**Kick-off: dancing toy robot with lights**

An importer that supplies toy chains and supermarkets wants a dancing toy robot for its next season. It is a figure standing on a wheeled board that drives about by itself, flashes its lights and plays music. The chains list a toy again only if few come back, so it must stand rough play, and our repair bench must be able to open it and close it again. Plan for 100,000 a year.

What it has to do:

- Stand in the chains' shelf tray with its arms hanging: at most 280 mm high, 220 mm wide and 100 mm deep.
- Weigh no more than 500 g with its cells, so that a small child can carry it.
- Drive at 0.15 to 0.3 m/s on hard indoor floors with fresh cells, and get away from walls without help.
- Show lights toward the front on both the figure and the board.
- Have arms that a child can turn at least 45 degrees forward and back, and that stay where they are put.
- Run for 3 hours on 4.5 V from household cells, taking 2 W.
- Need a tool for changing the cells, with no loose fastener to lose. A cell put in the wrong way round must do no harm, and a blocked drive must not overheat.
- Withstand the EN 71-1 forces without breaking: 110 N pressed down on the head or on the board, and 90 N pulled down on a hand.
- Keep its colours when it is rubbed and wiped.

We are an injection moulder with our own assembly hall. Our moulds can have simple side slides, but no collapsing or unscrewing cores. Assembly is by hand, at benches with electric screwdrivers and simple nests.

The designer's answer:

## What the targets mean in numbers

2 W at 4.5 V is 0.44 A, and three hours of that is 1.33 Ah. AAA cells hold about 1.1 Ah and fall short. Three AA cells hold about 2 Ah, so I use those.

The worst forces are 110 N on the head, which passes through neck, hips, feet, drive and rollers to the floor, and 90 N on a fist, which bends the shoulder.

## Getting away from a wall

| Drive | At a wall | Verdict |
|---|---|---|
| One motor, fixed driven wheels | Pushes on for ever | Fails the brief |
| Two motors and a bump sensor | Reverses and turns | Two gear trains at 0.3 A each take 2.7 W, over the 2 W |
| One motor, driven wheels in a free turret | The turret swings by itself | Chosen |

A vertical shaft runs down through the turret and turns the axle through a pair of mitre gears. Both wheels are fast on the axle, so the turret acts as the carrier of a differential. When the toy is held back, one wheel slips and the other swings the turret round.

The tyres have a radius of 9 mm and run 7.6 mm from the swivel axis. At a wall one tyre therefore carries ½(1 + 9/7.6) = 1.09 times the whole push. If the toy's mass centre lies near the figure's middle plane, the turret carries 44% of about 4.4 N, or 0.97 N a tyre. With friction of 0.6 to 1.0, the turret swings at a push of 0.5 to 0.9 N. Rolling takes about 0.17 N (4% of the weight), so on open floor it keeps its heading.

## From 10,000 rpm to a child's pace

A 130-size motor turns at about 10,000 rpm. On 18 mm tyres, 0.15 to 0.3 m/s needs a reduction of 31 to 63. A crown stage of 10:36 and spur stages of 10:32 and 10:34 give 39.2, so the axle turns at 255 rpm and the toy runs at 0.24 m/s.

- **Torque:** 0.7 mN m at 0.4 A × 39.2 × ⅔ for losses gives 18 mN m at the axle. Slipping at a wall needs at most 0.9 N × 9 mm = 8 mN m.
- **Teeth:** stalled, the motor gives 1.8 mN m. The last pinion's teeth then carry 1.8 × 3.6 × 3.2 / 2.5 mm = 8.3 N, about 27 MPa on 2.5 mm of face. The mitre gears' teeth carry more: 45 mN m / 3.4 mm = 13 N, about 34 MPa. Acetal yields at about 65 MPa, so it bears both for a stall's seconds. Running at 0.7 mN m they carry 11 and 14 MPa, under its fatigue limit of roughly 20 to 30 MPa.
- **Bearings:** the first two gears turn on greased steel pins, shaft and axle in moulded holes. The turret's neck turns in a plain collar, and a nylon washer takes its thrust.

## Three points on the floor

The turret stands 19 mm in front of the board's middle, and two rollers stand 31 mm behind it, 116 mm apart. The large side wheels hang 3 mm clear. If they carried weight, they and the rollers would be two fixed axles, and the turret could not swing the toy round. Hanging clear, they catch it when it leans.

## Cells low, motor above them

The cells could go in the chest. There they would raise the mass centre by about 23 mm (69 g of 445 g, lifted 150 mm). Their bay is also 56.3 mm long, while the chest is only 48 mm high and has only 48 mm between the shoulder pegs. So they lie side by side in the rear of the base, with the motor above them.

Ribs 6.5 mm apart stand 0.7 mm proud of each plus contact. A cell's nub passes between them, but the flat end of a reversed cell does not reach the contact. One screw holds the door, and a washer keeps the screw in it.

## A figure in front and back halves

Left and right halves would put a seam down the face and through the visor and chest lens. Front and back halves leave those openings whole, facing the way the mould opens. Screws enter from behind, so the bench can reopen the figure. Spigots round the screws locate the halves.

Neck and hips have six-sided pegs, trapped between the torso halves and unable to turn. The shoulder pegs are round. An O-ring with a 2 mm cord, squeezed to 1.6 mm behind each peg's flange, holds the arm. A 20 g arm needs less than 10 mN m when level (0.2 N × 50 mm), and I expect 25 to 63 mN m from the ring.

The shoulder peg is a tube of 16 mm with a 10.4 mm bore (section modulus 330 mm³). 90 N down on the fist, 41.6 mm out, gives 11 MPa, and an estimated 22 MPa at its blended root.

## Pieces and how they are made

At 100,000 a year nearly everything is moulded. Colour is in the plastic, so each colour is its own piece.

| Pieces | Material | Process and what it asks |
|---|---|---|
| Figure halves, visor, lens ring, base, deck, fenders, door, wheel hubs, gearbox, turret | ABS | Moulded; walls mostly 1.3 to 2.5 mm with draft; slides for soles, wheel stubs and roller pin holes, no collapsing or unscrewing cores |
| Light panels, lenses, eyes | PS, green | Moulded; set into ABS |
| Side wheels | Clear ABS | Moulded; tougher than PS where children grip |
| Gears, drive wheels, rollers | Acetal | Moulded; gates kept off thrust faces |
| Tyres | TPE | Moulded; pockets hold them on lugs |
| Shaft, axle, pins | Steel C10C | Headed wire, knurled for pressing |
| Contacts | Steel DC01, nickel-plated | Stamped |
| Springs | Spring steel | Coiled |
| Board | FR4 | Etched and soldered |

Motor, switch, speaker, four lamps, plugs and sockets, the motor's capacitor, O-rings, washers, circlip and 42 screws are bought.

## Wires through a leg

One lamp stands behind each panel of the board, one in the chest and one in the head. The figure's two leads run down the left leg. Their plugs, under 5 mm across, pass the hip (7.5 mm) and the sole (8 mm), and the head's also passes the neck (11 mm). No wire crosses a moving joint. Cells, motor, speaker and lamps each have a different plug, so none fits another kind's socket.

The board is to carry a resettable fuse and switch the motor off after 2 s above 0.5 A; these parts aren't in the model yet. A stalled motor takes 0.78 A, but on weak cells it can stay under 0.5 A and switched on, with up to 1.05 W in its winding.

## Order of assembly and service

1. Fit turret and shaft to the gearbox case, press on the output gear while the turret is still open, then add axle, cover, middle gear, motor, crown gear and lid.
2. Fit rollers, contacts, speaker, switch, board, drive, lamps and panels to the lower base, then side wheels and fenders.
3. Close head, arms and legs. Lay them in the torso's back in a nest, thread the leads and screw on the chest.
4. Screw the feet to the deck from below, plug in the figure's lamps, and close the base with six screws.

Pressing, staking, gluing, crimping and soldering need more than screwdrivers and nests; our hall has yet to confirm those stations.

For repair, the base's six screws free the deck. It lifts 30 mm on a 50 mm loop of wire, enough to reach the plugs.

## Check against the brief

| Target | Verdict |
|---|---|
| 280 × 220 × 100 mm | Met: 252 × 194 × 86 mm |
| 500 g | Met by estimate: 445 g, though I had planned 380 g; to be weighed |
| 0.15 to 0.3 m/s | Met by calculation: 0.24 m/s |
| Leaves walls | To be tested on real floors |
| Lights on figure and board | Met: two and two |
| Flashing and music | Not shown: the chip for lamps and speaker is still to be drawn |
| Arms turn 45° and stay | Turning met, no stop in the joint; holding to be tested |
| 4.5 V, 2 W | To be tested: about 0.4 A, 1.8 W on average, but 0.55 A, 2.5 W at the speaker's peaks; if the average passes 2 W, the sound must be turned down |
| 3 hours | To be tested; 1.33 Ah of about 2 Ah |
| Tool for cells, captive screw, reversed cell | Met |
| Blocked drive | To be switched off after 2 s, but not under 0.5 A; heating to be tested, and the threshold lowered if it gets too hot |
| 110 N on head or board | To be tested; up to about 28 MPa in the gearbox case and 29 MPa in a fender outside its groove, but perhaps over 40 MPa in its hooks' heads |
| 90 N down on a hand | To be tested; about 22 MPa |
| Lasting colours | Met: moulded in |
| Can be reopened | Met for figure and base: screwed |
| Rough play | To be tested with drops |

The weak spots stay open. ABS bears about 42 MPa for the seconds of such a test. Under 110 N, a gearbox case with 1.5 mm walls would reach an estimated 37 to 41 MPa. Round the gears its walls are therefore 2.2 mm thick and its floor 2.3 mm, and a rib backs the longer of its two ears. Even if the stress falls only in proportion to the thickness, that leaves 25 to 28 MPa.

A fender with 1.8 mm walls and 1.3 mm sides, pressed on its outer edge, would reach 35 to 40 MPa, more at its hooks, and give 2.6 mm. A broken fender could cut a child, so the walls are 2.5 mm and the sides 1.8 mm, which by the same rule leaves 25 to 29 MPa. The groove over the crown leaves only 1.7 mm; its stress must be worked out, and the groove made shallower if need be. The hooks' webs are 3.4 mm thick instead of 2.4 mm, but their heads have room for only 2.4 mm, so there the stress may still pass 40 MPa, close to what ABS bears. The hooks keep the least margin under the brief's forces, and must pass the 110 N on a fender's outer edge before release. First their stress must be calculated; if it does pass 40 MPa, each fender needs a third hook or a tougher plastic.

A 90 N pull sideways on a fist, which the brief does not ask for, has a 64 mm lever. A 14 mm peg with a 9.4 mm bore would reach about 51 MPa at its root and break. The 16 mm peg gets 17 MPa, or about 33 MPa with the root's stress rise, and I would test that too.

design.py (build123d, millimetres) builds the pieces and their assembly, and ends with product, the parts list, where each made piece names the folder of its shop programs. Its other words: bodies: what moves as one, the first standing still; joins: how the copies of a body hold; joints: a tree, each at 0 in the pose drawn; holds_by: the pair that keeps a setting, or hand, or load; stops: copies that meet at the end of a range; couples: gears, screws, belts and cables; rolls: how it runs on the floor; cables: drawn only; order: each copy with the way it comes from, and how far; show: about six seconds of the product at work; along: threaded on before the wire is fixed; yearly: how many are made in a year; spec: the ratings, loads, sizes and flows of such a product; turn: leaves its place by turning; drives: what moves each axis. Part 1 of 3:

FILE: design.py
"""Smart-05 dancing toy robot: a white figure on a blue board with a bump-and-go drive."""
import math
from bisect import bisect
from collections import namedtuple
from functools import cache
from itertools import accumulate

from build123d import *


# ---- Mouldings in general
WALL, LIMB_WALL = 1.5, 1.3
DRAFT = 1.0  # degrees
PLAY = 0.2  # between mouldings that move or drop into each other
CEMENT = 0.05  # bond line
LEAD = 0.4  # chamfer that leads a spigot, peg or pin into its seat
LAP = 1.0  # the bodies of a half shell start this far behind its parting
FAR = 300.0

# ---- Screws for plastics and their bosses
SCREW_D, SCREW_L = 2.6, 8.0
SMALL_SCREW_D, SMALL_SCREW_L = 2.2, 6.5
PILOT_D, SMALL_PILOT_D = 2.1, 1.75
CLEAR_D, SMALL_CLEAR_D = 2.9, 2.5
BOSS_D = 5.5
WELL_D, WELL_BOSS_D = 5.6, 8.0
SPIGOT_D, SPIGOT_H = 4.4, 1.6
SEAT = SPIGOT_H + WALL  # from the joint to the face under the screw's head
FLANGE_SCREW = (6.5, 0.6, 5.0)  # flange diameter, flange thickness and length of the small screws that clamp the switch
STAKE_D, STAKE_HEAD_D, STAKE_HEAD_H = 2.2, 3.8, 1.0

# ---- The figure. It parts at y = 0, its face looks to -y, and heights count from the floor.
# Rows of a body: (place along it, from, to across it, depth in front of the parting).
FIGURE_Y = 9.0  # its parting lies this far behind the axis of the side wheels

HEAD = ((200.5, -9, 9, 8), (203, -18, 18, 15.5), (207, -23.5, 23.5, 20), (213, -26.8, 26.8, 23), (222, -28, 28, 24.2), (231, -26.5, 26.5, 22.8),
        (238, -22.8, 22.8, 19.5), (243.5, -16.5, 16.5, 14.2), (246.5, -10, 10, 8.7), (247.8, -2.5, 2.5, 2))
CHIN_Z = 201.7
CREST = ((9.5, 241), (5, 252.3))  # (half width, height) of its foot and its top
CREST_FRONT = ((-14.2, 244), (-11.8, 252.3))  # (y, z)
CREST_GROOVES, CREST_GROOVE_D = (246.2, 248.2, 250.2), 1.0
BROW, BROW_H = ((6.8, 236), (10.6, 241), (7, 246)), 0.5
EAR_AT, EAR_TILT = (19, 216.1), 6
EAR = ((9.8, 0), (9.2, 11.2), (8.2, 12.2), (6.8, 12.4), (6.4, 13.6), (5.4, 14.2), (1.2, 14.5))  # (radius, height)
EAR_FIN = ((219, 22, 31, 6.5), (226, 22, 30, 5.5), (231, 21, 28.6, 4.5), (233.5, 21, 26.5, 3))
TEMPLE_PAD = ((15, 241.6), (21, 236.4), 3.2)  # ends and radius
VISOR = ((16.4, 219.3), (18.2, 221.5), (18.6, 231), (17.6, 235.3), (11.2, 240.3), (7.8, 237))
VISOR_RIM = ((19.5, 217.8), (19.8, 228), (15.5, 233.5), (7, 238.6))  # its flange behind the window
VISOR_SUNK, INSERT_WALL = 0.3, 1.2
VISOR_FRAME = (0.9, 0.2)
EYE_X, EYE_Z, EYE_W, EYE_H = 11.3, 228.7, 7.0, 13.0
SLATS, SLAT_PITCH, SLAT_H, SLAT_TILT = 6, 2.2, 1.35, 8
EYE_PLATE = (32, 15.4)
HEAD_STAKES = ((-4.5, 214), (4.5, 214))
HEAD_STAKE_Y = -17.0
HEAD_SCREWS = ((-13, 213), (13, 213))
NECK_AF, NECK_BORE, NECK_FLANGE_D = 14.0, 11.0, 20.0

CHEST = ((153.3, -22.6, 22.6, 15.8), (155, -24.6, 24.6, 16.9), (159, -29.3, 29.3, 18.6), (165, -33.8, 33.8, 20), (175, -37, 37, 21.2), (185, -37, 37, 21.2),
         (194, -35.3, 35.3, 19.5), (199, -33, 33, 16.5), (202.5, -28, 28, 11.5))
CHEST_FULL, CHEST_TOP = 0.9, 201.5
CHEST_LEDGE = 3.0  # thickness where the chest stands on the waist
CHEST_FLANK = ((25.2, 155.0), -42)  # place and direction of the flat that thickens each flank above it
WAIST = ((143, -22, 22, 16.6), (154, -22, 22, 16.6), (165, -22, 22, 16.6))
WAIST_RING = ((151.2, -22.3, 22.3, 16.9), (151.9, -22.7, 22.7, 17.3), (152.6, -22.3, 22.3, 16.9))
PELVIS = ((117, -3, 3, 2), (118.5, -14, 14, 9.5), (121.5, -19.5, 19.5, 12.8), (130, -24, 24, 16.5), (140, -25.3, 25.3, 18.3), (146, -24, 24, 18), (150, -22.6, 22.6, 17.2))
PELVIS_FULL = 0.5
RELIEF, RECESS = 0.7, 0.4
CHEST_PLATE = ((0, 167), (11, 168.8), (25.3, 176), (25.3, 181.8), (15.7, 185.7), (14, 188.2), (6, 192.6), (0, 193))
CHEST_STRAP = ((34, 177.9), (34, 181.2))  # from the tips of the plate to the shoulders
COLLAR_PLATE = ((14.5, 195), (18, 204))
CHEST_NOTCH = ((15, 151), (11, 159.6))
BACK_PLATE = ((12, 163), (22, 175), (12, 187))
STUD_AT, STUD_D, STUD_Y = (18, 190.6), 4.2, -20.4
BELT = ((0, 132.2), (13, 138.6), (28, 143.6), (28, 149.2))
CODPIECE = ((7.4, 114), (16.3, 141))
CHEVRON = ((0, 125.2), (10.5, 129.6), (13.5, 141))
LENS_Z, LENS_D, LENS_TOP, RING_D, BEZEL_D = 178.8, 17.0, -26.0, 22.0, 25.4
BEZEL_Y, RING_SEAT_Y, RING_STUDS = -23.0, -18.2, 30
LENS_FLANGE = 2.0
LENS_STAKES = ((-16, LENS_Z), (16, LENS_Z))
TRIANGLE, TRIANGLE_R = ((0, 135.3), (10.6, 148)), 2.2
TRIANGLE_TOP, TRIANGLE_SEAT_Y = -21.0, -13.0
TRIANGLE_STAKES = ((-10, 139.5), (10, 139.5))
TORSO_SCREWS = ((-16.5, 192.5), (16.5, 192.5), (-6.5, 126), (6.5, 126))
WIRE_CLIPS = ((7.0, 186.0), (7.0, 165.0), (9.0, 144.0))  # slotted ribs in the back that keep the lamps' leads off its rim and bosses
CLIP, CLIP_SLOT = (5.6, 1.0), (1.8, 4.0)  # width and thickness of such a rib, and width and depth of its slot
JOINT_WALL = 2.6  # under the flanges of neck, shoulders and hips

SHOULDER_AT, SHOULDER_TILT = (30.4, 183.5), 10
SHOULDER = Pos(SHOULDER_AT[0], 0, SHOULDER_AT[1]) * Rot(Y=90 - SHOULDER_TILT)  # z runs outward, x downward
PEG_D, PEG_BORE, PEG_FLANGE, PEG_ROOT, SHOULDER_GAP = 16.0, 10.4, (21.5, 2.2), 0.7, 0.05  # the flange's diameter and thickness, and the blend at the peg's root
SHOULDER_WALL, SHOULDER_RIB = 2.2, (6.0, 1.1, 7.5)  # the wall that carries the peg, and place, thickness and depth of the ribs behind it
FRICTION_CORD, FRICTION_GAP = 2.0, 1.6  # a 50 Shore O-ring, squeezed between the peg's flange and the torso, holds the arm where it is set
RING_RAMP = (0.6, 2.5)  # depth and length of the ramp in each half of the torso that squeezes the ring as it goes in
COLLAR = ((-1, -18.2, 18.2, 16), (1.5, -18.9, 18.9, 16.7), (3, -18.6, 18.6, 16.4), (4.2, -16.6, 16.6, 14.4))
ARMOUR = ((-1, -15.8, 17, 14), (3, -16.8, 17.6, 14.3), (9, -19.6, 18.3, 14.6), (13, -20.5, 18, 14.6), (18, -20.7, 14.6, 14.3), (26, -19.2, 5.8, 12.8), (31.5, -16, 0, 10),
          (34.5, -11.5, -2.4, 6), (36, -7.6, -3.8, 2))
ARMOUR_FULL, ARMOUR_STEP = 0.3, 1.1
ARMOUR_PLATE = ((30, 171), (38, 171.3), (42.5, 173.5), (45, 178), (46.3, 190), (48.5, 193.5), (53, 196.5), (60.5, 200.6), (66, 202.5), (66, 215), (25, 215))
ARMOUR_STUD, ARMOUR_STUD_D, ARMOUR_DIMPLE = (50, -14.6, 187.8), 3.8, 0.7  # its face, and the depth of the dimple in it
UPPER_ARM, UPPER_ARM_D = ((48, 188), (75.5, 161)), 20.0
ARM_PAD = ((66.3, 181.5), (72.3, 175.5), 3.4)
ELBOW_AT, ELBOW_D = (66.2, 167.2), 21.6
FOREARM = ((133, 61.5, 83, 11), (138, 60, 85, 12.3), (146, 58.3, 88, 13.6), (154, 59, 88.9, 13.8), (160, 60, 88.9, 13.4), (168, 62, 87.6, 12.2), (175, 65, 83.6, 9.5))
FOREARM_TOP, FOREARM_SLOPE = (61, 157.4), 33
FOREARM_GROOVE = ((78.4, 166.5), (78.4, 160), (68, 152.6), (67.2, 153.6), (76.2, 160.8), (76.2, 165))
CUFF_AT, CUFF_D, CUFF_H = (71.9, 133.2), 26.4, 7.4
FIST = ((111.2, 70, 74, 2), (111.7, 66.5, 77.5, 6.5), (113, 64, 80, 9.5), (117.5, 62, 82.2, 11.6), (125, 62, 82.5, 11.6), (133.5, 63.2, 81.2, 9.4))
FINGERS = ((60.8, 110.6, 7.6), (59.6, 109.6, 3.8))  # inner face, underside and depth of each step
FINGER_SIZE, FINGER_R, FINGER_EDGE = (17, 12), 5.5, 2.2
THUMB = (59.8, 122.8, 11.0)
THUMB_SIZE, THUMB_R = (12, 7.4), 3.3
FIST_DISH, FIST_DISH_R = (72, -10.8, 119.5), 9.0  # its deepest place and its radius
ARM_SCREWS = ((41, 185), (73.5, 146))

HIP_AT, HIP_TILT = (21.6, 132.2), 19
HIP_AF, HIP_BORE, HIP_FLANGE_D, HIP_WALL = 13.0, 7.5, 17.5, 1.7
THIGH = ((102, 20, 46.5, 14), (113, 18.2, 47.2, 15.2), (121, 17, 47, 15.5), (128, 17, 46.5, 15.3), (136.6, 18, 44.6, 13.8), (142.4, 21.5, 40, 9.8), (144.4, 26, 36, 5), (145, 29.5, 32.8, 1.5))
SHIN = ((70, 22, 49, 14.5), (76.5, 16.8, 52.6, 20), (81, 15.4, 53.6, 21.6), (95, 15, 53.2, 22.6), (106, 16, 51.4, 21.8), (113, 17.3, 49.6, 20.8), (122, 20, 47, 19))
SHIN_FULL, CALF = 0.45, 0.85  # the calf is this much of the shin's depth
KNEE_PEAK, KNEE_SLOPE = (33.5, 119.8), 33
SHIN_OVAL, SHIN_DIMPLE = (34.1, 97.6, 12.8, 23.8), (34.1, -24, 97.6)
ANKLE_NOTCH = ((19.5, 71), (25, 81), (45, 81), (50.5, 71))
DISC_OVAL = 0.8  # depth to height
DISCS = (((44.5, 91.6), 86), ((24, 91.5), -90))  # foot and direction of the outer and the inner disc
DISC = ((14.8, 0), (14, 9), (13, 10), (11.2, 10.3), (10.8, 11.6), (9.6, 12.5), (1.5, 13.1))  # (radius, height)
SOLE_Z = 58.0
BOOT = ((56, 15.2, 58.6, 38), (62, 14.2, 59.4, 37.6), (68, 15, 58.6, 33.5), (72.5, 16.8, 56.5, 26), (75.5, 19.5, 52, 18.3), (78, 25, 45, 11))
HEEL = (21, 21, 20.5, 19, 15.5, 9)  # depths of the same rows at the back
BOOT_FULL = 0.6
BOOT_STRAP = ((10, 66.5), (17, 66), (19.6, 62.3), (24.5, 68.3), (30, 71), (38, 72), (46, 71), (50.5, 68), (54, 63.3), (56.6, 66.5), (63, 67), (63, 50), (10, 50))
TOE_CAP = (38, 14.3, 13)  # centre, half width, height
LEG_SCREWS = ((36, 127), (39, 87))
SOLE_X, SOLE_PEGS, SOLE_PEG_H, SOLE_WALL = 36.0, (-18.0, 12.0), 7.0, 2.0
WIRE_HOLE_X, WIRE_HOLE_D = 29.0, 8.0
DIMPLE_R = 1.6

LED_D, LED_H, LED_FLANGE_D, LED_FLANGE_H = 4.8, 4.8, 5.8, 1.0  # straw-hat lamp, whose low dome gives a beam of 120 degrees
LAMP_POST_Y = 4.0

# ---- The board that it stands on, about the axis of its side wheels
BASE_Z, SPLIT_Z, RIM_Z, DECK_Z = 18.0, 44.5, 46.8, SOLE_Z
BASE_X, FRONT_Y, CREASE_X, CORNER = 68.0, -38.5, 27.0, 5.0
TAIL = (43.0, 46.0)  # the back bows out round the cells
NOSE_SIDE, NOSE_TIP_Y, NOSE_Z, NOSE_R = (14.0, -31.5), -40.0, 13.0, 17.0
NOSE_BEVEL = (0.6, 2.0)  # width and height of the bevel round its foot
NIB = (2.2, 0.5)  # width and height of the small rib at the foot of the nose
BROWS = (7.5, 9.0, 6.3, 0.6, 6.3, 9.0, 10.0)  # how far each side of the deck leans in, from the nose round to the back
CHINE_Z, CHINES = 24.0, (4.5, 4.5, 4.5, 4.5, 4.0, 2.0, 0.5)  # the same for the chamfer round the bottom
BLEND = 1.8  # radius between the facets of deck, base and fenders
GABLE = ((-26.4, 66.0), (26.4, 63.5))  # (y, z) of the ends of its ridge
PANEL_X, PANEL_Z, PANEL_RIBS = (18.0, 62.3), 26.0, (40.7, 52.0)
PANEL_SUNK, PANEL_BACK, PANEL_FLANGE = 0.2, 2.7, 1.3
PANEL_GUIDES, PANEL_GUIDE_END = ((29.0, 27.0), (59.5, 41.0)), -26.0  # (x, top) of the webs that back each panel; the inner one stays under the light
PANEL_TOOTH = (29.0, 2.0, 42.5)  # x, depth and foot of the deck's rib behind the panel's upper edge
PANEL_LAMP = (47.0, -20.5, 35.0)
GABLE_TIE = (24.0, 32.5, 55.0)  # half width, y and underside of the rib across the gable's tail
NOSE_BRACE = 4.1  # the deck's rim is this deep where it zigzags round the nose
DECK_PAD, DECK_HOLE_D = (17.0, 2.3), 11.0  # across and thick under each foot's screw, and the hole that passes the figure's plugs
DECK_CLIP = (21.5, 52.0)  # x and foot of the slotted rib that holds their leads
BASE_SCREWS = tuple((s * x, y) for s in (1, -1) for x, y in ((28, -24), (59.5, -26), (46, 35)))

WHEEL_Z, WHEEL_R, TREAD_X, DOME_X = 35.0, 32.0, (72.5, 87.5), 97.0
DOME_RINGS, DOME_FACETS = ((27.5, 91.3), (21.0, 94.3), (13.5, 96.2), (7.5, DOME_X)), 16  # (radius, x)
STUB_D, STUB_X = 9.0, (70.5, 83.3, 85.5)  # where the blend at its root ends, its shoulder, and its nib's end
STUB_NIB_D, STUB_TOWER = 5.8, (60.4, 4.2, 1.2)  # inner x, half width and wall of the hollow post behind each stub
DOME_WALL, TREAD_WALL = 1.35, 2.2
WHEEL_RIBS, WHEEL_RIB_R, WHEEL_RIB_T, SLEEVE_X = 8, 20.0, 1.0, 91.5  # count, reach and thickness of the ribs round the sleeve that takes the hub
WHEEL_WASHER = (3.2, 7.0, 0.5)
HUB_D, HUB_BORE, HUB_SKIRT = 12.6, 7.6, ((11.0, 82.0), (6.3, 90.0))  # (radius, x)
FENDER_R, FENDER_CENTRE_Z, FENDER_Z, FENDER_ARCH = 38.5, 45.0, 39.0, 30.0
FENDER_X, FENDER_LEAN = (BASE_X, 95.5), (1.0, 4.0)  # its inner side, which lies against the base, and its outer side
FENDER_CROWN = ((66.0, 5.0), (72.5, 0.0), (88.5, 0.0), (92.0, 1.8), (97.0, 9.0))  # (x, drop below the crown)
FENDER_CHANNEL = ((86, 60), (77.5, 60), (77.5, 31.5), (80.5, 28.5), (80.5, 20), (77, 17))  # (x, y) of one end
FENDER_WALL, FENDER_SIDE, CHANNEL_DEPTH = 2.5, 1.8, 0.8
FENDER_BAND = (21.0, 3.3)  # beyond this y the inner side is so thick, and ties the rails to the arch
FENDER_SCREWS, FENDER_TAB = ((62.0, -16.0), (62.0, 16.0)), (58.5, 19.8, 2.0)  # the tab's inner edge, half width and thickness
RAIL_Y, RAIL_TOP, RAIL_WEB, RAIL_W, RAIL_X = 24.2, 53.4, 3.4, 6.4, 63.9  # two T-rails on each fender hook behind the deck's side wall
RAIL_BOX = (1.1, 47.0)  # thickness and foot of the deck's ribs round each

ROLLER_AT, ROLLER_D, ROLLER_W, ROLLER_WEB = (58.0, 31.0), 14.0, 5.0, 1.6
FORK_W, FORK_R, FORK_T, FORK_WEB_Z = 10.6, 3.6, 3.0, 14.6

# ---- Battery bay for three AA cells (IEC LR6)
CELL_D, CELL_L, CELL_NUB = 14.3, 50.3, (5.1, 1.2)
BAY_Y, BAY_W, BAY_X, BAY_TOP, CELL_PITCH, CELL_Z = 21.75, 44.3, 28.15, 36.0, 14.6, 26.9
LANES = tuple(BAY_Y + k * CELL_PITCH for k in (-1, 0, 1))
CELL_WAYS = (1, -1, 1)  # where each cell's plus end looks
CONTACT_T, CONTACT_H, PLUS_W, MINUS_W, LINK_H = 0.4, 14.6, 8.0, 9.0, 3.2
GUARD_GAP, GUARD_W, GUARD_PROUD, GUARD_DROP = 6.5, 2.4, 0.7, 3.0  # two ribs at each end of a lane; at the plus end they let a cell's nub through and keep its flat end off
CONTACT_PLAY = 0.1  # each contact's edges slide into slots behind these ribs, which hold it to the wall
SIGN, SIGN_X = (6.0, 1.2, 0.3), 19.0  # length, width and height of the bars of the plus and minus signs in each lane
TAG_W, TAG_H, TAG_HOLE, TAG_BEND_R = 3.6, 5.5, 1.5, 0.4
SPRING_D, SPRING_WIRE, SPRING_COILS, SPRING_FREE = 4.8, 0.5, 4, 8.0
EYELET_D, EYELET_H = SPRING_D - 2 * SPRING_WIRE + 0.04, 1.0  # a collar drawn from the contact is crimped in the spring's end coils
EYELET_BORE = EYELET_D - CONTACT_T  # its wall thins to half in drawing
SPRING_L = 2 * (BAY_X - CONTACT_T) - CELL_L
DOOR_X, DOOR_SCREW_X, DOOR_TAB, DOOR_TAB_Y = (-33.5, 40.5), 35.0, (4.0, 10.0, 1.5), 8.0
DOOR_RIBS, DOOR_RIB_T, DOOR_RIB_X = ((CELL_PITCH / 2, 4.6), (21.2, 3.2)), 1.2, 27.3  # (y from the middle, height): between the cells and along the edges
RETAINER = (SCREW_D, 5.0, 0.4)  # a washer that the door's screw threads through, so that it stays in the door
HEAD_ROOM = 2.3  # depth of a sunk screw head

# ---- Switch, speaker and circuit board
SWITCH_AT, SWITCH_CASE, SWITCH_KNOB, SWITCH_TRAVEL = (37.0, -13.5), (6.6, 12.7, 6.4), (3.9, 5.0), 2.2  # SS-12D10G5; it lies on the floor, and its knob stands 3.5 out
SWITCH_SCREW_X, SWITCH_POCKET = 5.3, (1.0, 3.5)  # wall and height of its pocket
SPEAKER_AT, SPEAKER_Z, SPEAKER_D, GRILLE_D, GRILLE = (-46.3, -4.0), 21.0, 27.0, 2.0, ((4.5, 6), (9.0, 12))
PCB_AT, PCB_Z, PCB_SIZE, PCB_HOLES = (45.5, 11.0), 34.0, (24.0, 38.0, 1.6), ((0.0, -15.3), (-7.8, 14.0))
PCB_PEG_D, PCB_PEG_HOLE_D, PCB_PEG_HOLES = 1.8, 2.0, ((4.0, -15.3), (-3.8, 14.0))
# Cells, motor, speaker and lamps each have a series of two-way plug that fits no other socket; the four lamps' sockets are wired alike.
Series = namedtuple("Series", "pitch length back front height mated")
SERIES = {"Battery": Series(2.5, 7.4, 2.35, 3.4, 7.0, 9.8),  # JST XH
          "Motor": Series(2.0, 5.9, 1.7, 2.8, 6.0, 8.0),  # JST PH
          "Speaker": Series(1.25, 4.25, 2.05, 1.15, 4.2, 5.7),  # Molex PicoBlade
          "Lamp": Series(1.5, 4.5, 1.3, 2.2, 4.5, 5.6)}  # JST ZH, which passes the neck, the hip and the sole
SOCKETS = {"battery": ("Battery", 7.4, 12.6), "motor": ("Motor", 7.9, 4.6), "speaker": ("Speaker", -8.6, 4.0),
           "left panel": ("Lamp", 8.0, -9.4), "right panel": ("Lamp", 8.0, -3.8), "chest": ("Lamp", -8.0, -9.4), "eyes": ("Lamp", -8.0, -3.8)}

# ---- The bump-and-go drive
TURRET_Y, TURRET_R, TURRET_Z, TURRET_NECK = -19.0, 15.0, (2.5, 20.5), (6.0, 34.0)
THRUST_WASHER = (6.4, 12.0, 1.6)
TURRET_SCREW_Y, TURRET_SEAT_Z = 9.3, 5.8
PIN_D, PIN_RUN, PIN_SLIP = 2.0, 2.15, 2.02  # the running holes are greased
END_FLOAT = 0.15  # the way that a mitre gear can give out of mesh
PIN_PRESS, PIN_SEAT, PINION_BORE = 1.92, 1.97, 1.96  # holes for a knurl in a gear or wheel, for a knurl in a housing, and for the fine knurl of the motor's shaft
SHORT_PIN_L, LONG_PIN_L, PIN_KNURL_L = 10.0, 14.0, 2.2
PIN_LEAD, BORE_LEAD = 0.3, 0.2  # chamfers on the pins' ends and in the holes that they enter
SHAFT_D, MITRE_SEAT_D, UPSET_D, UPSET_H = 2.8, 3.0, 3.6, (0.7, 0.5)  # each mitre gear is pressed against an upset: the shaft's head and the axle's collar
SHAFT_RUN, MITRE_BORE = SHAFT_D + PIN_RUN - PIN_D, MITRE_SEAT_D + PIN_PRESS - PIN_D
E_CLIP = (1.5, 4.0, 0.4)  # DIN 6799: groove, outside, thickness
TYRE_D, TYRE_T, TYRE_X, TYRE_STRETCH = 18.0, 1.5, (5.9, 9.3), 0.03
WHEEL_WEB = 1.6  # lugs stand by turns on either side of this height in pockets of the tyre, which can then neither slip nor walk off
RIM_LUGS, RIM_LUG_ARC, RIM_LUG_H, RIM_LUG_W = 6, 30, 0.5, 1.2
AXLE_Z, AXLE_L, SHAFT_TOP = TYRE_D / 2, 25.0, 49.6
MODULE, BACKLASH, SHIFT = 0.5, 0.12, 0.3
MOTOR_TEETH, CROWN_TEETH, PINION_TEETH, MIDDLE_TEETH, OUTPUT_TEETH, BEVEL_TEETH = 10, 36, 10, 32, 34, 12
RATIO = CROWN_TEETH / MOTOR_TEETH * MIDDLE_TEETH / PINION_TEETH * OUTPUT_TEETH / PINION_TEETH
BEVEL_MODULE, BEVEL_Z, BEVEL_HUB_D = 0.7, (2.6, 4.5, 5.8), 5.2  # its front, the back of its teeth and its hub's end, from the apex
OUTPUT_Z, MIDDLE_Z, CROWN_Z = (39.4, 41.9, 45.5), (39.2, 42.4, 44.6), (42.2, 48.45, 49.8)  # foot, step and top of each gear
CROWN_R, CROWN_TOOTH_H = (9.0, 9.6, 10.2), 1.05
CROWN_FLOAT = (0.02, 0.1)  # under its foot, and to the lid's pad right behind the mesh: the contact ratio is 1.37, and 1.17 when it is lifted
GATE_R, WHEEL_GATE_R, GATE_WELL = 5.6, 4.2, (2.4, 0.5)  # the gate of a gear or wheel lies in a well of this diameter and depth, clear of its thrust faces
MIDDLE_PIN_Z, CROWN_PIN_Z = 35.4, 38.6  # their feet
CROWN_Y = TURRET_Y + 13.0
TO_OUTPUT, TO_CROWN = MODULE * (PINION_TEETH + OUTPUT_TEETH) / 2, MODULE * (PINION_TEETH + MIDDLE_TEETH) / 2
MIDDLE_RISE = (TO_OUTPUT ** 2 - TO_CROWN ** 2 + (CROWN_Y - TURRET_Y) ** 2) / (2 * (CROWN_Y - TURRET_Y))
MIDDLE_AT = (-math.sqrt(TO_OUTPUT ** 2 - MIDDLE_RISE ** 2), TURRET_Y + MIDDLE_RISE)
MOTOR_Y, MOTOR_Z, MOTOR_RPM = CROWN_Y + 15.5, 45.2, 10000
MOTOR_CAN, MOTOR_NOSE, MOTOR_TAIL, MOTOR_SHAFT = (20.0, 15.0, 25.0), (6.0, 1.6), (10.0, 2.0), 9.5  # size 130
MOTOR_TAG_X, MOTOR_TAG_L, PINION_L = 7.5, 4.5, 5.0
GEARBOX_Z, GEARBOX_HALF_W, GEARBOX_LOBE = (BAY_TOP, 54.3), 12.3, 10.9
CASE_JACKET, CASE_FLOOR = 0.7, 2.3  # round the gears the case's wall is so much thicker than the lid's, and its floor is so thick
LUG_D, DOWEL_PLAY = 7.0, 0.1  # the lid and the feet sit on spigots round their screws
GEARBOX_SCREWS, GEARBOX_FEET = ((-16.0, 22.0), (16.0, 22.0), (16.0, -14.5)), ((-23.5, -8.0), (20.0, -6.5))


# ---- Ways of shaping that many pieces share
def sin(degrees):
    return math.sin(math.radians(degrees))


def cos(degrees):
    return math.cos(math.radians(degrees))


def tan(degrees):
    return math.tan(math.radians(degrees))


def spaced(rows):
    """The run along the rows' outline up to each of them."""
    return [0, *accumulate(math.hypot(b[0] - a[0], max(abs(v - u) for u, v in zip(a[1:], b[1:]))) for a, b in zip(rows, rows[1:]))]


def smoothed(rows, count):
    """Rows at even steps, on curves that pass through the given ones and never overshoot them."""
    run = spaced(rows)
    rates = [[(v - u) / (t - s) for u, v in zip(a, b)] for a, b, s, t in zip(rows, rows[1:], run, run[1:])]
    slopes = [rates[0], *([2 * p * q / (p + q) if p * q > 0 else 0 for p, q in zip(a, b)] for a, b in zip(rates, rates[1:])), rates[-1]]
    out = []
    for i in range(count):
        s = run[-1] * i / (count - 1)
        k = min(bisect(run, s), len(rows) - 1) - 1
        h = run[k + 1] - run[k]
        t = (s - run[k]) / h
        out.append([(1 + 2 * t) * (1 - t) ** 2 * a + t * (1 - t) ** 2 * h * p + t * t * (3 - 2 * t) * b + t * t * (t - 1) * h * q
                    for a, b, p, q in zip(rows[k], rows[k + 1], slopes[k], slopes[k + 1])])
    return out


def rolled(rows, inset):
    """The rows that a ball of that radius leaves when it rolls inside them; outside them if the inset is negative."""
    fine, way, out = smoothed(rows, 400), math.copysign(1, inset), []
    for step in range(61):
        s = rows[0][0] + inset + (rows[-1][0] - rows[0][0] - 2 * inset) * (1 - cos(3 * step)) / 2
        near = [(r, math.sqrt(max(inset ** 2 - (r[0] - s) ** 2, 0))) for r in fine if abs(r[0] - s) <= abs(inset) + 1e-6]
        row = (s, *(side * way * min(side * way * r[i] - reach for r, reach in near) for i, side in ((1, -1), (2, 1), (3, 1))))
        if row[2] - row[1] > 2 and row[3] > 1:
            out.append(row)
    return out


def section(s, x0, x1, depth, full):
    """Half an oval in front of the parting. full: 0 an ellipse, 1 a cushion."""
    rise, flat = 0.63 + 0.37 * full, 0.5 + 0.5 * full
    poles = ((1, 0), (0.985, rise), (flat, 1.6 - rise / 2))
    points = [((x0 + x1) / 2 + u * (x1 - x0) / 2, LAP - v * (depth + LAP), s) for u, v in (*poles, *((-u, v) for u, v in poles[::-1]))]
    return Wire([Edge.make_bezier(*points), Edge.make_line(points[-1], points[0])])


@cache
def body(rows, inset=0.0, full=0.0):
    """The front half of a smooth body along z, or the same so much smaller all round."""
    count = min(max(round(spaced(rows)[-1] / 3), 9), 22)
    return Solid.make_loft([section(*row, full) for row in smoothed(rolled(rows, inset) if inset else rows, count)])


def face_at(x, z, direction, inset=0.0, draft=DRAFT):
    """A flat face of a front shell through (x, z) that looks along direction (degrees from +x toward +z), with its draft."""
    normal = Vector(cos(direction) * cos(draft), -sin(draft), sin(direction) * cos(draft))
    return Plane(Vector(x, 0, z) - normal * inset, z_dir=normal)


def trimmed(shape, *planes):
    """What lies behind all of these planes."""
    for plane in planes:
        shape = shape.split(plane, Keep.BOTTOM)
    return shape


def both_sides(half):
    """The corners of an outline that is symmetric about x = 0, from those on its right."""
    return (*half, *((-x, z) for x, z in half[::-1] if x))


def outline(points, radius=0.0, grow=0.0):
    """A polygon with rounded corners."""
    turning = sum(a[0] * b[1] - b[0] * a[1] for a, b in zip(points, (*points[1:], points[0])))
    with BuildSketch() as sketch:
        Polygon(*(points if turning > 0 else points[::-1]), align=None)
        if radius:
            fillet(sketch.vertices(), radius)
        if grow:
            offset(amount=grow)
    return sketch.sketch


def along_y(sketch, y0=2 * LAP, y1=-60.0, taper=0.0):
    """A sketch in (x, z), drawn out from y0 to y1."""
    with BuildPart() as prism:
        extrude(Plane.XZ.offset(-y0) * sketch, amount=abs(y1 - y0), dir=(0, math.copysign(1, y1 - y0), 0), taper=taper)
    return prism.part


def raised(rows, height, sketch, full=0.0, taper=0.7):
    """A plate that follows a body and stands so high above it."""
    return body(rows, -height, full) & along_y(sketch, y1=-45, taper=taper)


def sunk(rows, depth, sketch, full=0.0):
    """What a recess of that depth takes from a body."""
    return along_y(sketch, -LAP) - body(rows, depth, full)


def turned(profile):
    """A solid of revolution about z from (radius, z) corners; its seam lies toward +y."""
    with BuildPart() as solid:
        with BuildSketch(Plane.YZ):
            add(outline(profile))
        revolve(axis=Axis.Z)
    return solid.part


def post(start, end, d, taper=0.6):
    """A round post or core pin that is d across at start and widens toward end by its draft."""
    start, way = Vector(start), Vector(end) - Vector(start)
    plane = Plane(start, z_dir=way) if abs(way.Y) > 1e-6 else Plane(start, x_dir=(0, 1, 0), z_dir=way)
    return Solid.make_cone(d / 2, d / 2 + way.length * tan(taper), way.length, plane) if taper else Solid.make_cylinder(d / 2, way.length, plane)


def cone(start, way, d0, d1, length):
    way = Vector(way)
    return Solid.make_cone(d0 / 2, d1 / 2, length, Plane(start, z_dir=way) if abs(way.Y) > 1e-6 else Plane(start, x_dir=(0, 1, 0), z_dir=way))


def spigot(foot, tip, d, lead=LEAD, taper=0.0):
    """A round peg with a chamfered tip."""
    way = (Vector(tip) - Vector(foot)).normalized()
    neck = Vector(tip) - way * lead
    return post(neck, foot, d, taper) + cone(neck, way, d, d - 1.5 * lead, lead)


def lead_in(mouth, way, d, lead=LEAD):
    """What the chamfer takes from the mouth of a hole that runs this way."""
    return cone(mouth, way, d + 2 * lead, d - 0.2, lead + 0.1)


def pilot(mouth, end, d=PILOT_D):
    """The cored hole for a screw: a little over d at its mouth, and narrowing by its draft."""
    return post(mouth, end, d + 0.06, -0.55)


def ball(centre, radius):
    return Solid.make_sphere(radius, Plane(centre, x_dir=(0, 1, 0), z_dir=(0.6, 0, 0.8)))


def capsule(start, end, radius):
    """A round-ended pad between two (x, z) places."""
    a, way = Vector(start[0], 0, start[1]), Vector(end[0] - start[0], 0, end[1] - start[1])
    with BuildPart() as pad:
        with BuildSketch(Plane(a + way / 2, x_dir=way, z_dir=way.cross(Vector(0, 1, 0)))):
            SlotCenterToCenter(way.length, 2 * radius)
            split(bisect_by=Plane.XZ, keep=Keep.BOTTOM)
        revolve(axis=Axis(a, way))
    return pad.part


def block(x0, x1, y0, y1, z0, z1):
    return Solid.make_box(x1 - x0, y1 - y0, z1 - z0, Plane((x0, y0, z0)))


def other_side(shape):
    return shape.mirror(Plane.YZ)


def behind(shape):
    return shape.mirror(Plane.XZ)


def pod(profile, inset, oval=1.0):
    """The front half of a stepped disc on z = 0 from its (radius, height) corners, or the room in it."""
    if inset:
        (foot, _), (rim, top), (tip, crown) = profile[0], profile[2], profile[-1]
        profile = ((foot - inset, 0), (rim - inset / 2, top - inset), (tip, crown - inset - 0.5))
    return Solid.make_loft([section(z, -r, r, oval * r, 0) for r, z in profile], ruled=True)


PARTING = Plane.XZ.reverse()  # a front shell lies behind this plane


# ---- The figure's skin. Each function gives the front half; with an inset, the room inside it.
@cache
def head_form(inset=0.0):
    (foot, foot_z), (top, top_z) = CREST
    (y0, z0), (y1, z1) = CREST_FRONT
    crest = trimmed(block(-20, 20, -30, LAP, foot_z - 4, 260), face_at(0, top_z, 90, inset, 2),
                    *(face_at(s * top, top_z, 90 - s * (90 - math.degrees(math.atan2(foot - top, top_z - foot_z))), inset) for s in (1, -1)),
                    Plane((0, y1, z1), z_dir=(0, z0 - z1, y1 - y0)).offset(-inset))
    ear = Pos(EAR_AT[0], 0, EAR_AT[1]) * Rot(Y=90 - EAR_TILT) * pod(EAR, inset)
    with BuildPart() as head:
        add(body(HEAD, inset))
        add([crest, ear, other_side(ear)])
        split(bisect_by=face_at(0, CHIN_Z, -90, inset), keep=Keep.BOTTOM)
    return head.part


@cache
def head_skin():
    with BuildPart() as head:
        add(head_form())
        add(raised(HEAD, BROW_H, outline(both_sides(BROW))))
        (y0, z0), (y1, z1) = CREST_FRONT
        for z in CREST_GROOVES:
            y = y0 + (y1 - y0) * (z - z0) / (z1 - z0) - CREST_GROOVE_D / 5
            add(post((-CREST[1][0], y, z), (CREST[1][0], y, z), CREST_GROOVE_D, 0), mode=Mode.SUBTRACT)
        for piece in (body(EAR_FIN), capsule(*TEMPLE_PAD)):
            add([piece, other_side(piece)])
        split(bisect_by=PARTING, keep=Keep.BOTTOM)
    return head.part


def joint_faces(at, direction, inset):
    return face_at(*at, direction, inset), face_at(-at[0], at[1], 180 - direction, inset)


def chest_notch(inset):
    return along_y(outline(both_sides([(x + 1.3 * inset, z + inset) for x, z in CHEST_NOTCH])), -10, -30, -DRAFT)


@cache
def torso_form(inset):
    joint = inset * JOINT_WALL / WALL
    with BuildPart() as torso:
        add(trimmed(body(CHEST, inset, CHEST_FULL), *joint_faces(SHOULDER_AT, SHOULDER_TILT, joint), face_at(0, CHEST_TOP, 90, joint)))
        for plane in (face_at(0, CHEST[0][0], -90, inset * CHEST_LEDGE / WALL), *joint_faces(*CHEST_FLANK, inset)):
            split(bisect_by=plane, keep=Keep.BOTTOM)
        add(chest_notch(inset), mode=Mode.SUBTRACT)
        add(body(WAIST, inset, PELVIS_FULL))
        add(trimmed(body(PELVIS, inset, PELVIS_FULL), *joint_faces(HIP_AT, -HIP_TILT, joint)))
    return torso.part


@cache
def torso_skin(front):
    def plate(rows, full, height, corners):
        return raised(rows, height, outline(both_sides(corners)), full)

    with BuildPart() as chest:
        add(body(CHEST, 0.0, CHEST_FULL))
        add(plate(CHEST, CHEST_FULL, RELIEF, CHEST_PLATE if front else BACK_PLATE))
        add(plate(CHEST, CHEST_FULL, RELIEF, COLLAR_PLATE))
        if front:
            add(plate(CHEST, CHEST_FULL, RELIEF / 2, CHEST_STRAP))
        add(chest_notch(0), mode=Mode.SUBTRACT)
        for plane in (*joint_faces(SHOULDER_AT, SHOULDER_TILT, 0), face_at(0, CHEST_TOP, 90)):
            split(bisect_by=plane, keep=Keep.BOTTOM)
    with BuildPart() as pelvis:
        add(body(PELVIS, 0.0, PELVIS_FULL))
        add(plate(PELVIS, PELVIS_FULL, RELIEF, CODPIECE))
        if front:
            add(plate(PELVIS, PELVIS_FULL, 1.6 * RELIEF, CHEVRON))
        add(plate(PELVIS, PELVIS_FULL, 2.2 * RELIEF, BELT))
        for plane in joint_faces(HIP_AT, -HIP_TILT, 0):
            split(bisect_by=plane, keep=Keep.BOTTOM)
    with BuildPart() as torso:
        add(chest.part)
        add(body(WAIST, 0.0, PELVIS_FULL))
        add(body(WAIST_RING, 0.0, PELVIS_FULL))
        add(pelvis.part)
        if front:
            add(post((0, BEZEL_Y, LENS_Z), (0, -15, LENS_Z), BEZEL_D, 15))
            add([post((s * STUD_AT[0], STUD_Y, STUD_AT[1]), (s * STUD_AT[0], -15, STUD_AT[1]), STUD_D - 1, 25) for s in (1, -1)])
        split(bisect_by=PARTING, keep=Keep.BOTTOM)
    return torso.part


def shoulder_face(inset=0.0):
    return face_at(*SHOULDER_AT, 180 + SHOULDER_TILT, SHOULDER_GAP + inset)


def forearm_face(inset=0.0):
    return face_at(*FOREARM_TOP, 90 + FOREARM_SLOPE, inset, 4)


def forearm(inset):
    guard = trimmed(body(FOREARM, inset), forearm_face(inset))
    return guard if inset else guard - sunk(FOREARM, RECESS, outline(FOREARM_GROOVE))


def armour_plate(inset=0.0):
    """The plate that stands on the shoulder, or the room under it."""
    plate = SHOULDER * body(ARMOUR, inset - ARMOUR_STEP, ARMOUR_FULL) & along_y(outline(ARMOUR_PLATE, 0.0, -inset), y1=-20, taper=DRAFT)
    return trimmed(plate, shoulder_face(WALL + inset * (SHOULDER_RIB[2] - WALL) / LIMB_WALL))


@cache
def arm_form(inset=0.0):
    (x0, z0), (x1, z1) = UPPER_ARM
    x, z = CUFF_AT
    with BuildPart() as arm:
        add(trimmed(SHOULDER * body(ARMOUR, inset, ARMOUR_FULL), shoulder_face(inset * SHOULDER_WALL / LIMB_WALL)))
        add(post((x0, 0, z0), (x1, 0, z1), UPPER_ARM_D - 2 * inset, 0))
        add(ball((ELBOW_AT[0], 0, ELBOW_AT[1]), ELBOW_D / 2 - inset))
        add(forearm(inset))
        add(post((x, 0, z - CUFF_H), (x, 0, z + CUFF_H), CUFF_D - CUFF_H - 2 * inset + 1, 0))
        add(Solid.make_torus((CUFF_D - CUFF_H) / 2, CUFF_H / 2 - inset, Plane((x, 0, z), x_dir=(0, 1, 0), z_dir=(0, 0, 1))))
        add(body(FIST, inset, 1.0) - ball(Vector(FIST_DISH) - Vector(0, FIST_DISH_R, 0), FIST_DISH_R + inset))
        if inset:
            add(armour_plate(inset))
            add(post((THUMB[0] + 4.2, inset - THUMB[2] + 0.8, THUMB[1] + THUMB_SIZE[1] / 2), (THUMB[0] + 4.2, LAP, THUMB[1] + THUMB_SIZE[1] / 2), THUMB_SIZE[1] - 2 * inset - 0.8))
    return arm.part


@cache
def arm_skin():
    with BuildPart() as arm:
        add(arm_form())
        add(trimmed(SHOULDER * body(COLLAR, 0.0, ARMOUR_FULL), shoulder_face()))
        add(armour_plate())
        add(capsule(*ARM_PAD))
        for (inner, under, depth), size, radius in (*((step, FINGER_SIZE, FINGER_R) for step in FINGERS), (THUMB, THUMB_SIZE, THUMB_R)):
            with BuildPart() as finger:
                with BuildSketch(Plane.XZ.offset(-LAP)):
                    with Locations((inner, under)):
                        RectangleRounded(*size, radius, align=Align.MIN)
                extrude(amount=depth + LAP, taper=DRAFT)
                fillet(finger.edges().group_by(Axis.Y)[0], FINGER_EDGE)
        add(post(ARMOUR_STUD, Vector(ARMOUR_STUD) + Vector(0, 2, 0), ARMOUR_STUD_D, 25))
        add(cone(ARMOUR_STUD, (0, 1, 0), 1.6 * DIMPLE_R, DIMPLE_R / 2, ARMOUR_DIMPLE), mode=Mode.SUBTRACT)
        split(bisect_by=PARTING, keep=Keep.BOTTOM)
    return arm.part


def leg_rows(front):
    if front:
        return SHIN, BOOT
    return tuple((*row[:3], row[3] * CALF) for row in SHIN), tuple((*row[:3], depth) for row, depth in zip(BOOT, HEEL))


@cache
def leg_form(front, inset=0.0):
    shin, boot = leg_rows(front)
    with BuildPart() as leg:
        add(trimmed(body(shin, inset, SHIN_FULL), *(face_at(*KNEE_PEAK, 90 + s * KNEE_SLOPE, inset, 2) for s in (1, -1))))
        if front and not inset:
            add(sunk(shin, RECESS, outline(ANKLE_NOTCH), SHIN_FULL), mode=Mode.SUBTRACT)
        add(trimmed(body(THIGH, inset, 0.2), face_at(*HIP_AT, 180 - HIP_TILT, PLAY + inset * HIP_WALL / LIMB_WALL)))
        add([Pos(x, 0, z) * Rot(Y=direction) * pod(DISC, inset, DISC_OVAL) for (x, z), direction in DISCS])
        add(body(boot, inset, BOOT_FULL))
        if inset:
            add(raised(boot, RELIEF - inset, outline(BOOT_STRAP, 0.0, -inset), BOOT_FULL))
        if inset >= LIMB_WALL:
            split(bisect_by=face_at(0, SOLE_Z, -90, SOLE_WALL), keep=Keep.BOTTOM)
    return leg.part


@cache
def leg_skin(front):
    shin, boot = leg_rows(front)
    with BuildPart() as leg:
        add(leg_form(front))
        add(raised(boot, RELIEF, outline(BOOT_STRAP), BOOT_FULL))
        if front:
            with BuildSketch(mode=Mode.PRIVATE) as oval, Locations(SHIN_OVAL[:2]):
                SlotOverall(SHIN_OVAL[3], SHIN_OVAL[2], rotation=90)
            add(raised(shin, RELIEF, oval.sketch, SHIN_FULL, 0))
            with BuildSketch(mode=Mode.PRIVATE) as toe, Locations((TOE_CAP[0], SOLE_Z - LAP)):
                Ellipse(*TOE_CAP[1:])
            add(raised(boot, 1.7 * RELIEF, toe.sketch, BOOT_FULL, 0))
            add(ball(SHIN_DIMPLE, DIMPLE_R), mode=Mode.SUBTRACT)
        split(bisect_by=Plane.XY.offset(SOLE_Z), keep=Keep.TOP)
        split(bisect_by=PARTING, keep=Keep.BOTTOM)
    return leg.part


# ---- The figure's pieces
def joint_plane(at, direction, depth=0.0):
    """A plane across a peg that goes into the torso at this (x, z) along direction."""
    way = Vector(cos(direction), 0, sin(direction))
    return Plane(Vector(at[0], 0, at[1]) + way * depth, x_dir=(-way.Z, 0, way.X), z_dir=way)


PEG_L = JOINT_WALL + PLAY + WALL
Joint = namedtuple("Joint", "at direction size sides bore flange_d flange_t length")
NECK_JOINT = Joint((0, CHEST_TOP), -90, NECK_AF, 6, NECK_BORE, NECK_FLANGE_D, WALL, PEG_L)
SHOULDER_JOINT = Joint(SHOULDER_AT, 180 + SHOULDER_TILT, PEG_D, 0, PEG_BORE, *PEG_FLANGE, JOINT_WALL + FRICTION_GAP + PEG_FLANGE[1])
HIP_JOINT = Joint(HIP_AT, 180 - HIP_TILT, HIP_AF, 6, HIP_BORE, HIP_FLANGE_D, WALL, PEG_L)


def peg_shank(joint, start, end, grow=0.0):
    """Round where it turns, six-sided where it is keyed."""
    with BuildPart() as shank:
        with BuildSketch(joint_plane(joint.at, joint.direction, start)):
            if joint.sides:
                RegularPolygon(joint.size / 2 + grow, joint.sides, major_radius=False)
            else:
                Circle(joint.size / 2 + grow)
        extrude(amount=end - start)
    return shank.part


def on_peg(joint, depth):
    return joint_plane(joint.at, joint.direction, depth).origin


def peg_rod(joint, d, start, end):
    return post(on_peg(joint, start), on_peg(joint, end), d, 0)


def peg(joint):
    """The front half of a flanged peg that the torso's halves trap."""
    flange = trimmed(peg_rod(joint, joint.flange_d, 0, 2 * joint.length),
                     face_at(*joint.at, joint.direction, -joint.length), face_at(*joint.at, joint.direction + 180, joint.length - joint.flange_t))
    return trimmed(peg_shank(joint, -1, joint.length - 0.5) + flange, PARTING)


def peg_bore(joint):
    return peg_rod(joint, joint.bore, -2 * WALL, joint.length + 1)


def shoulder_blend(grow=0.0):
    """The cone at the root of the arm's peg, or the room for it in the torso."""
    start, end = on_peg(SHOULDER_JOINT, -0.5), on_peg(SHOULDER_JOINT, PEG_ROOT + 0.2)
    return cone(start, end - start, PEG_D + 2 * (PEG_ROOT + 0.5 + grow), PEG_D + 2 * (grow - 0.2), (end - start).length)


def skin_y(shape, x, z):
    """Where a front half's surface lies at (x, z)."""
    return min(point.Y for point, _ in shape.find_intersection_points(Axis((x, -60, z), (0, 1, 0))))


def inward(places, d, y):
    """Posts that stand out from a front half's wall as far as y."""
    return [post((x, y, z), (x, -45, z), d) for x, z in places]


def front_shell(skin, room, screws, pads=()):
    """A front half with its screw bosses, whose spigots locate the back half."""
    with BuildPart() as shell:
        add(skin)
        add(room.cut(*inward(screws, BOSS_D, 0), *pads), mode=Mode.SUBTRACT)
        add([spigot((x, 0, z), (x, SPIGOT_H, z), SPIGOT_D) for x, z in screws])
        add([pilot((x, SPIGOT_H, z), (x, skin_y(room, x, z) + 1, z)) for x, z in screws], mode=Mode.SUBTRACT)
    return shell.part


def spigot_seat(at, way, play=PLAY):
    """The seat for a spigot in a face at this place, with its lead-in and the screw's hole."""
    at, way = Vector(at), Vector(way)
    return [post(at, at + way * (SPIGOT_H + 0.1), SPIGOT_D + play, 0), lead_in(at, way, SPIGOT_D + play), post(at, at + way * 2 * SEAT, CLEAR_D, 0)]


def screw_well(at, way, length=45.0):
    """The hole through a hollow post whose end lies at this place: the spigot's seat, and the well for the screw's head."""
    at, way = Vector(at), Vector(way)
    return [*spigot_seat(at, way), post(at + way * SEAT, at + way * length, WELL_D, 0.6)]


def back_shell(skin, room, screws, lamp_z=None, pads=()):
    """A back half, still facing forward, with its screw wells and the post that holds a lamp."""
    posts = [*inward(screws, WELL_BOSS_D, 0), *(inward([(0, lamp_z)], LED_FLANGE_D + 2.4, -LAMP_POST_Y) if lamp_z else []), *pads]
    with BuildPart() as shell:
        add(skin)
        add(room.cut(*posts), mode=Mode.SUBTRACT)
        for x, z in screws:
            add(screw_well((x, 0, z), (0, -1, 0)), mode=Mode.SUBTRACT)
        if lamp_z:
            add(post((0, 0, lamp_z), (0, -LAMP_POST_Y - LED_FLANGE_H, lamp_z), LED_FLANGE_D + 0.1, 0), mode=Mode.SUBTRACT)
            add(post((0, skin_y(room, 0, lamp_z) + 0.6, lamp_z), (0, 0, lamp_z), LED_D - 0.5, 0.6), mode=Mode.SUBTRACT)
            add(along_y(outline(both_sides(((1.9, lamp_z), (1.9, lamp_z - 6)))), 0, -LAMP_POST_Y - 7, DRAFT), mode=Mode.SUBTRACT)
    return shell.part


def stakes(places, seat_y, top_y, staked):
    """Studs through a lens, headed over after it is fitted; as moulded they are longer by the head's volume."""
    studs = [post((x, seat_y, z), (x, top_y + (0 if staked else STAKE_HEAD_H * (STAKE_HEAD_D / STAKE_D) ** 2), z), STAKE_D + 0.1, -0.55) for x, z in places]
    return studs + [post((x, top_y, z), (x, top_y + STAKE_HEAD_H, z), STAKE_HEAD_D, 0) for x, z in places if staked]


def stake_holes(places):
    return [post((x, 0, z), (x, -40, z), STAKE_D + PLAY, 0) for x, z in places]


def visor_outline(grow=0.0):
    return outline(both_sides(VISOR), 0.8, grow)

def eye_slats(shrink):
    """The slots between the bars of both eyes; they narrow forward by their draft."""
    slats = []
    for k in range(SLATS):
        z = EYE_Z + (k - (SLATS - 1) / 2) * SLAT_PITCH
        y = skin_y(body(HEAD), EYE_X, z)
        with BuildSketch() as slat:
            with Locations(Location((EYE_X, z), -SLAT_TILT)):
                Rectangle(2 * EYE_W, SLAT_H - 2 * shrink)
            with Locations((EYE_X, EYE_Z)):
                SlotOverall(EYE_H - 2 * shrink, EYE_W - 2 * shrink, rotation=90, mode=Mode.INTERSECT)
        slats.append(along_y(slat.sketch, y + 7, y - 4, 0.65))
    return [*slats, *map(other_side, slats)]


def make_head_front(staked=True):
    with BuildPart() as head:
        add(front_shell(head_skin(), head_form(WALL), HEAD_SCREWS))
        add(along_y(visor_outline(), -5), mode=Mode.SUBTRACT)
        add(along_y(visor_outline(VISOR_FRAME[0]), -5) - body(HEAD, VISOR_FRAME[1]), mode=Mode.SUBTRACT)
        add(peg(NECK_JOINT))
        add(peg_bore(NECK_JOINT), mode=Mode.SUBTRACT)
        add(stakes(HEAD_STAKES, skin_y(head_skin(), *HEAD_STAKES[0]) + 0.8, HEAD_STAKE_Y, staked))
    return head.part


def make_head_back():
    with BuildPart() as head:
        add(back_shell(head_skin(), head_form(WALL), HEAD_SCREWS, EYE_Z))
        add(peg(NECK_JOINT))
        add(peg_bore(NECK_JOINT), mode=Mode.SUBTRACT)
    return behind(head.part)


VISOR_BACK = WALL + CEMENT + INSERT_WALL


def make_visor():
    with BuildPart() as visor:
        add(body(HEAD, VISOR_SUNK) & along_y(visor_outline(-0.05), -8, -26, 0.7))
        add(body(HEAD, WALL + CEMENT) & along_y(outline(both_sides(VISOR_RIM), 3), -2))
        add(body(HEAD, VISOR_BACK), mode=Mode.SUBTRACT)
        add(eye_slats(0), mode=Mode.SUBTRACT)
    return visor.part


def eye_plate():
    with BuildSketch() as plate:
        with Locations((0, EYE_Z)):
            RectangleRounded(*EYE_PLATE, 6)
        with Locations([(x, z + 4) for x, z in HEAD_STAKES]):
            SlotCenterToCenter(8, BOSS_D + 1, rotation=90)
    return plate.sketch


def make_eye_insert():
    with BuildPart() as insert:
        add(body(HEAD, VISOR_BACK + CEMENT) & along_y(eye_plate(), -2))
        add([body(HEAD, VISOR_SUNK + 0.15) & slat for slat in eye_slats(0.08)])
        add(body(HEAD, VISOR_BACK + CEMENT + INSERT_WALL).cut(*inward(HEAD_STAKES, BOSS_D - 0.5, HEAD_STAKE_Y)), mode=Mode.SUBTRACT)
        add(stake_holes(HEAD_STAKES), mode=Mode.SUBTRACT)
    return insert.part


def torso_sockets():
    """The seats of neck, shoulders and hips; a ramp at the parting and a chamfer round the seat lead each friction ring in."""
    neck, *limbs = (peg_shank(joint, -1, JOINT_WALL + 1, 0.1) for joint in (NECK_JOINT, SHOULDER_JOINT, HIP_JOINT))
    depth, length = RING_RAMP
    inner, way = on_peg(SHOULDER_JOINT, JOINT_WALL + LEAD), on_peg(SHOULDER_JOINT, -1) - on_peg(SHOULDER_JOINT, 0)
    with BuildPart() as ramp:
        with BuildSketch(Plane.YZ):
            add(outline(((0, depth - JOINT_WALL), (-1.5 * length, -depth / 2 - JOINT_WALL), (0, -depth / 2 - JOINT_WALL))))
        extrude(amount=PEG_FLANGE[0] / 2 + LEAD, both=True)
    limbs += [shoulder_blend(PLAY), lead_in(inner, way, PEG_D + PLAY, 2 * LEAD), SHOULDER * ramp.part]
    return [neck, *limbs, *map(other_side, limbs)]


def wire_clip(x, z):
    """A slotted rib across the leads' way, still facing forward."""
    def bar(width, thickness):
        return outline(((x - width / 2, z - thickness / 2), (x + width / 2, z - thickness / 2), (x + width / 2, z + thickness / 2), (x - width / 2, z + thickness / 2)))

    return along_y(bar(*CLIP), -LAP, -30, -0.55) - along_y(bar(CLIP_SLOT[0], 4 * CLIP[1]), 0, -LAP - CLIP_SLOT[1], DRAFT)


def triangle(grow=0.0):
    return outline(both_sides(TRIANGLE), TRIANGLE_R, grow)


LENS_SEAT_Y = RING_SEAT_Y + INSERT_WALL


def lens_holes():
    return [post((0, BEZEL_Y, LENS_Z), (0, -10, LENS_Z), RING_D + PLAY, 1.2), along_y(triangle(0.15), -10, TRIANGLE_TOP - 0.5, 0.6)]


def make_torso_front(staked=True):
    pads = inward([(0, LENS_Z)], BEZEL_D + 0.6, RING_SEAT_Y) + inward(LENS_STAKES, BOSS_D - 1, LENS_SEAT_Y) + inward(TRIANGLE_STAKES, BOSS_D - 1.3, TRIANGLE_SEAT_Y)
    with BuildPart() as torso:
        add(front_shell(torso_skin(True), torso_form(WALL), TORSO_SCREWS, pads))
        add(torso_sockets(), mode=Mode.SUBTRACT)
        add(lens_holes(), mode=Mode.SUBTRACT)
        add(stakes(LENS_STAKES, LENS_SEAT_Y, LENS_SEAT_Y + LENS_FLANGE, staked))
        add(stakes(TRIANGLE_STAKES, TRIANGLE_SEAT_Y, TRIANGLE_SEAT_Y + LENS_FLANGE, staked))
    return torso.part


def make_torso_back():
    with BuildPart() as torso:
        add(back_shell(torso_skin(False), torso_form(WALL), TORSO_SCREWS, LENS_Z, [wire_clip(*at) for at in WIRE_CLIPS]))
        add(torso_sockets(), mode=Mode.SUBTRACT)
    return behind(torso.part)


def make_lens_ring():
    """It stands on its seat in the chest, with z looking forward."""
    height, bore = RING_SEAT_Y - BEZEL_Y + 0.3, LENS_D / 2 + PLAY
    with BuildPart() as ring:
        add(turned(((bore, -INSERT_WALL), (BEZEL_D / 2 - 0.3, -INSERT_WALL), (BEZEL_D / 2 - 0.3, 0), (RING_D / 2, 0), (RING_D / 2 - 0.1, height), (bore - 0.1, height))))
        with Locations((0, 0, height)), PolarLocations((RING_D / 2 + bore) / 2 - 0.1, RING_STUDS):
            Cone(0.65, 0.35, 0.3, align=(Align.CENTER, Align.CENTER, Align.MIN))
    return ring.part


def make_chest_lens():
    """It stands on its seat, with z looking forward."""
    radius, skirt, top = LENS_D / 2, LENS_SEAT_Y - BEZEL_Y, LENS_SEAT_Y - LENS_TOP
    with BuildPart() as lens:
        with BuildSketch():
            Circle(BEZEL_D / 2 - 1)
            SlotCenterToCenter(2 * LENS_STAKES[1][0], BOSS_D + 1)
            with Locations([(x, 0) for x, _ in LENS_STAKES]):
                Circle((STAKE_D + PLAY) / 2, mode=Mode.SUBTRACT)
        extrude(amount=-LENS_FLANGE)
        for less, foot, mode in ((0, 0, Mode.ADD), (WALL, -LENS_FLANGE, Mode.SUBTRACT)):
            with BuildSketch(Plane.XZ):
                with BuildLine():
                    Polyline((0, top - less), (0, foot), (radius - less, foot), (radius - less - 0.1, skirt - less / 3))
                    TangentArc((0, top - less), (radius - less - 0.1, skirt - less / 3), tangent=(1, 0))
                make_face()
            revolve(axis=Axis.Z, mode=mode)
    return lens.part


def make_waist_lens():
    back = TRIANGLE_SEAT_Y + LENS_FLANGE
    with BuildPart() as lens:
        add(along_y(triangle(), back, TRIANGLE_TOP, 0.6))
        fillet(lens.edges().group_by(Axis.Y)[0], 1.0)
        with BuildSketch(Plane.XZ.offset(-back)), Locations((0, TRIANGLE_STAKES[0][1])):
            SlotCenterToCenter(2 * TRIANGLE_STAKES[1][0], BOSS_D + 1)
        extrude(amount=LENS_FLANGE)
        add(along_y(triangle(-WALL), back + 1, TRIANGLE_TOP + WALL, 0.6), mode=Mode.SUBTRACT)
        add(stake_holes(TRIANGLE_STAKES), mode=Mode.SUBTRACT)
    return lens.part


@cache
def arm_half(front):
    place, thickness, depth = SHOULDER_RIB
    ribs = [SHOULDER * along_y(outline(((x - thickness / 2, 0), (x + thickness / 2, 0), (x + thickness / 2, depth), (x - thickness / 2, depth))), 0, -20, -0.55) for x in (place, -place)]
    with BuildPart() as arm:
        add((front_shell if front else back_shell)(arm_skin(), arm_form(LIMB_WALL), ARM_SCREWS, pads=ribs))
        add([peg(SHOULDER_JOINT), trimmed(shoulder_blend(), PARTING)])
        add(peg_bore(SHOULDER_JOINT), mode=Mode.SUBTRACT)
    return arm.part if front else behind(arm.part)


def make_left_arm_front():
    return arm_half(True)


def make_left_arm_back():
    return arm_half(False)


def make_right_arm_front():
    return mirror(arm_half(True), Plane.YZ)


def make_right_arm_back():
    return mirror(arm_half(False), Plane.YZ)


def leg_pilot(front):
    y = -abs(SOLE_PEGS[not front])
    return pilot((SOLE_X, y, SOLE_Z - SOLE_PEG_H), (SOLE_X, y, SOLE_Z + 0.3))
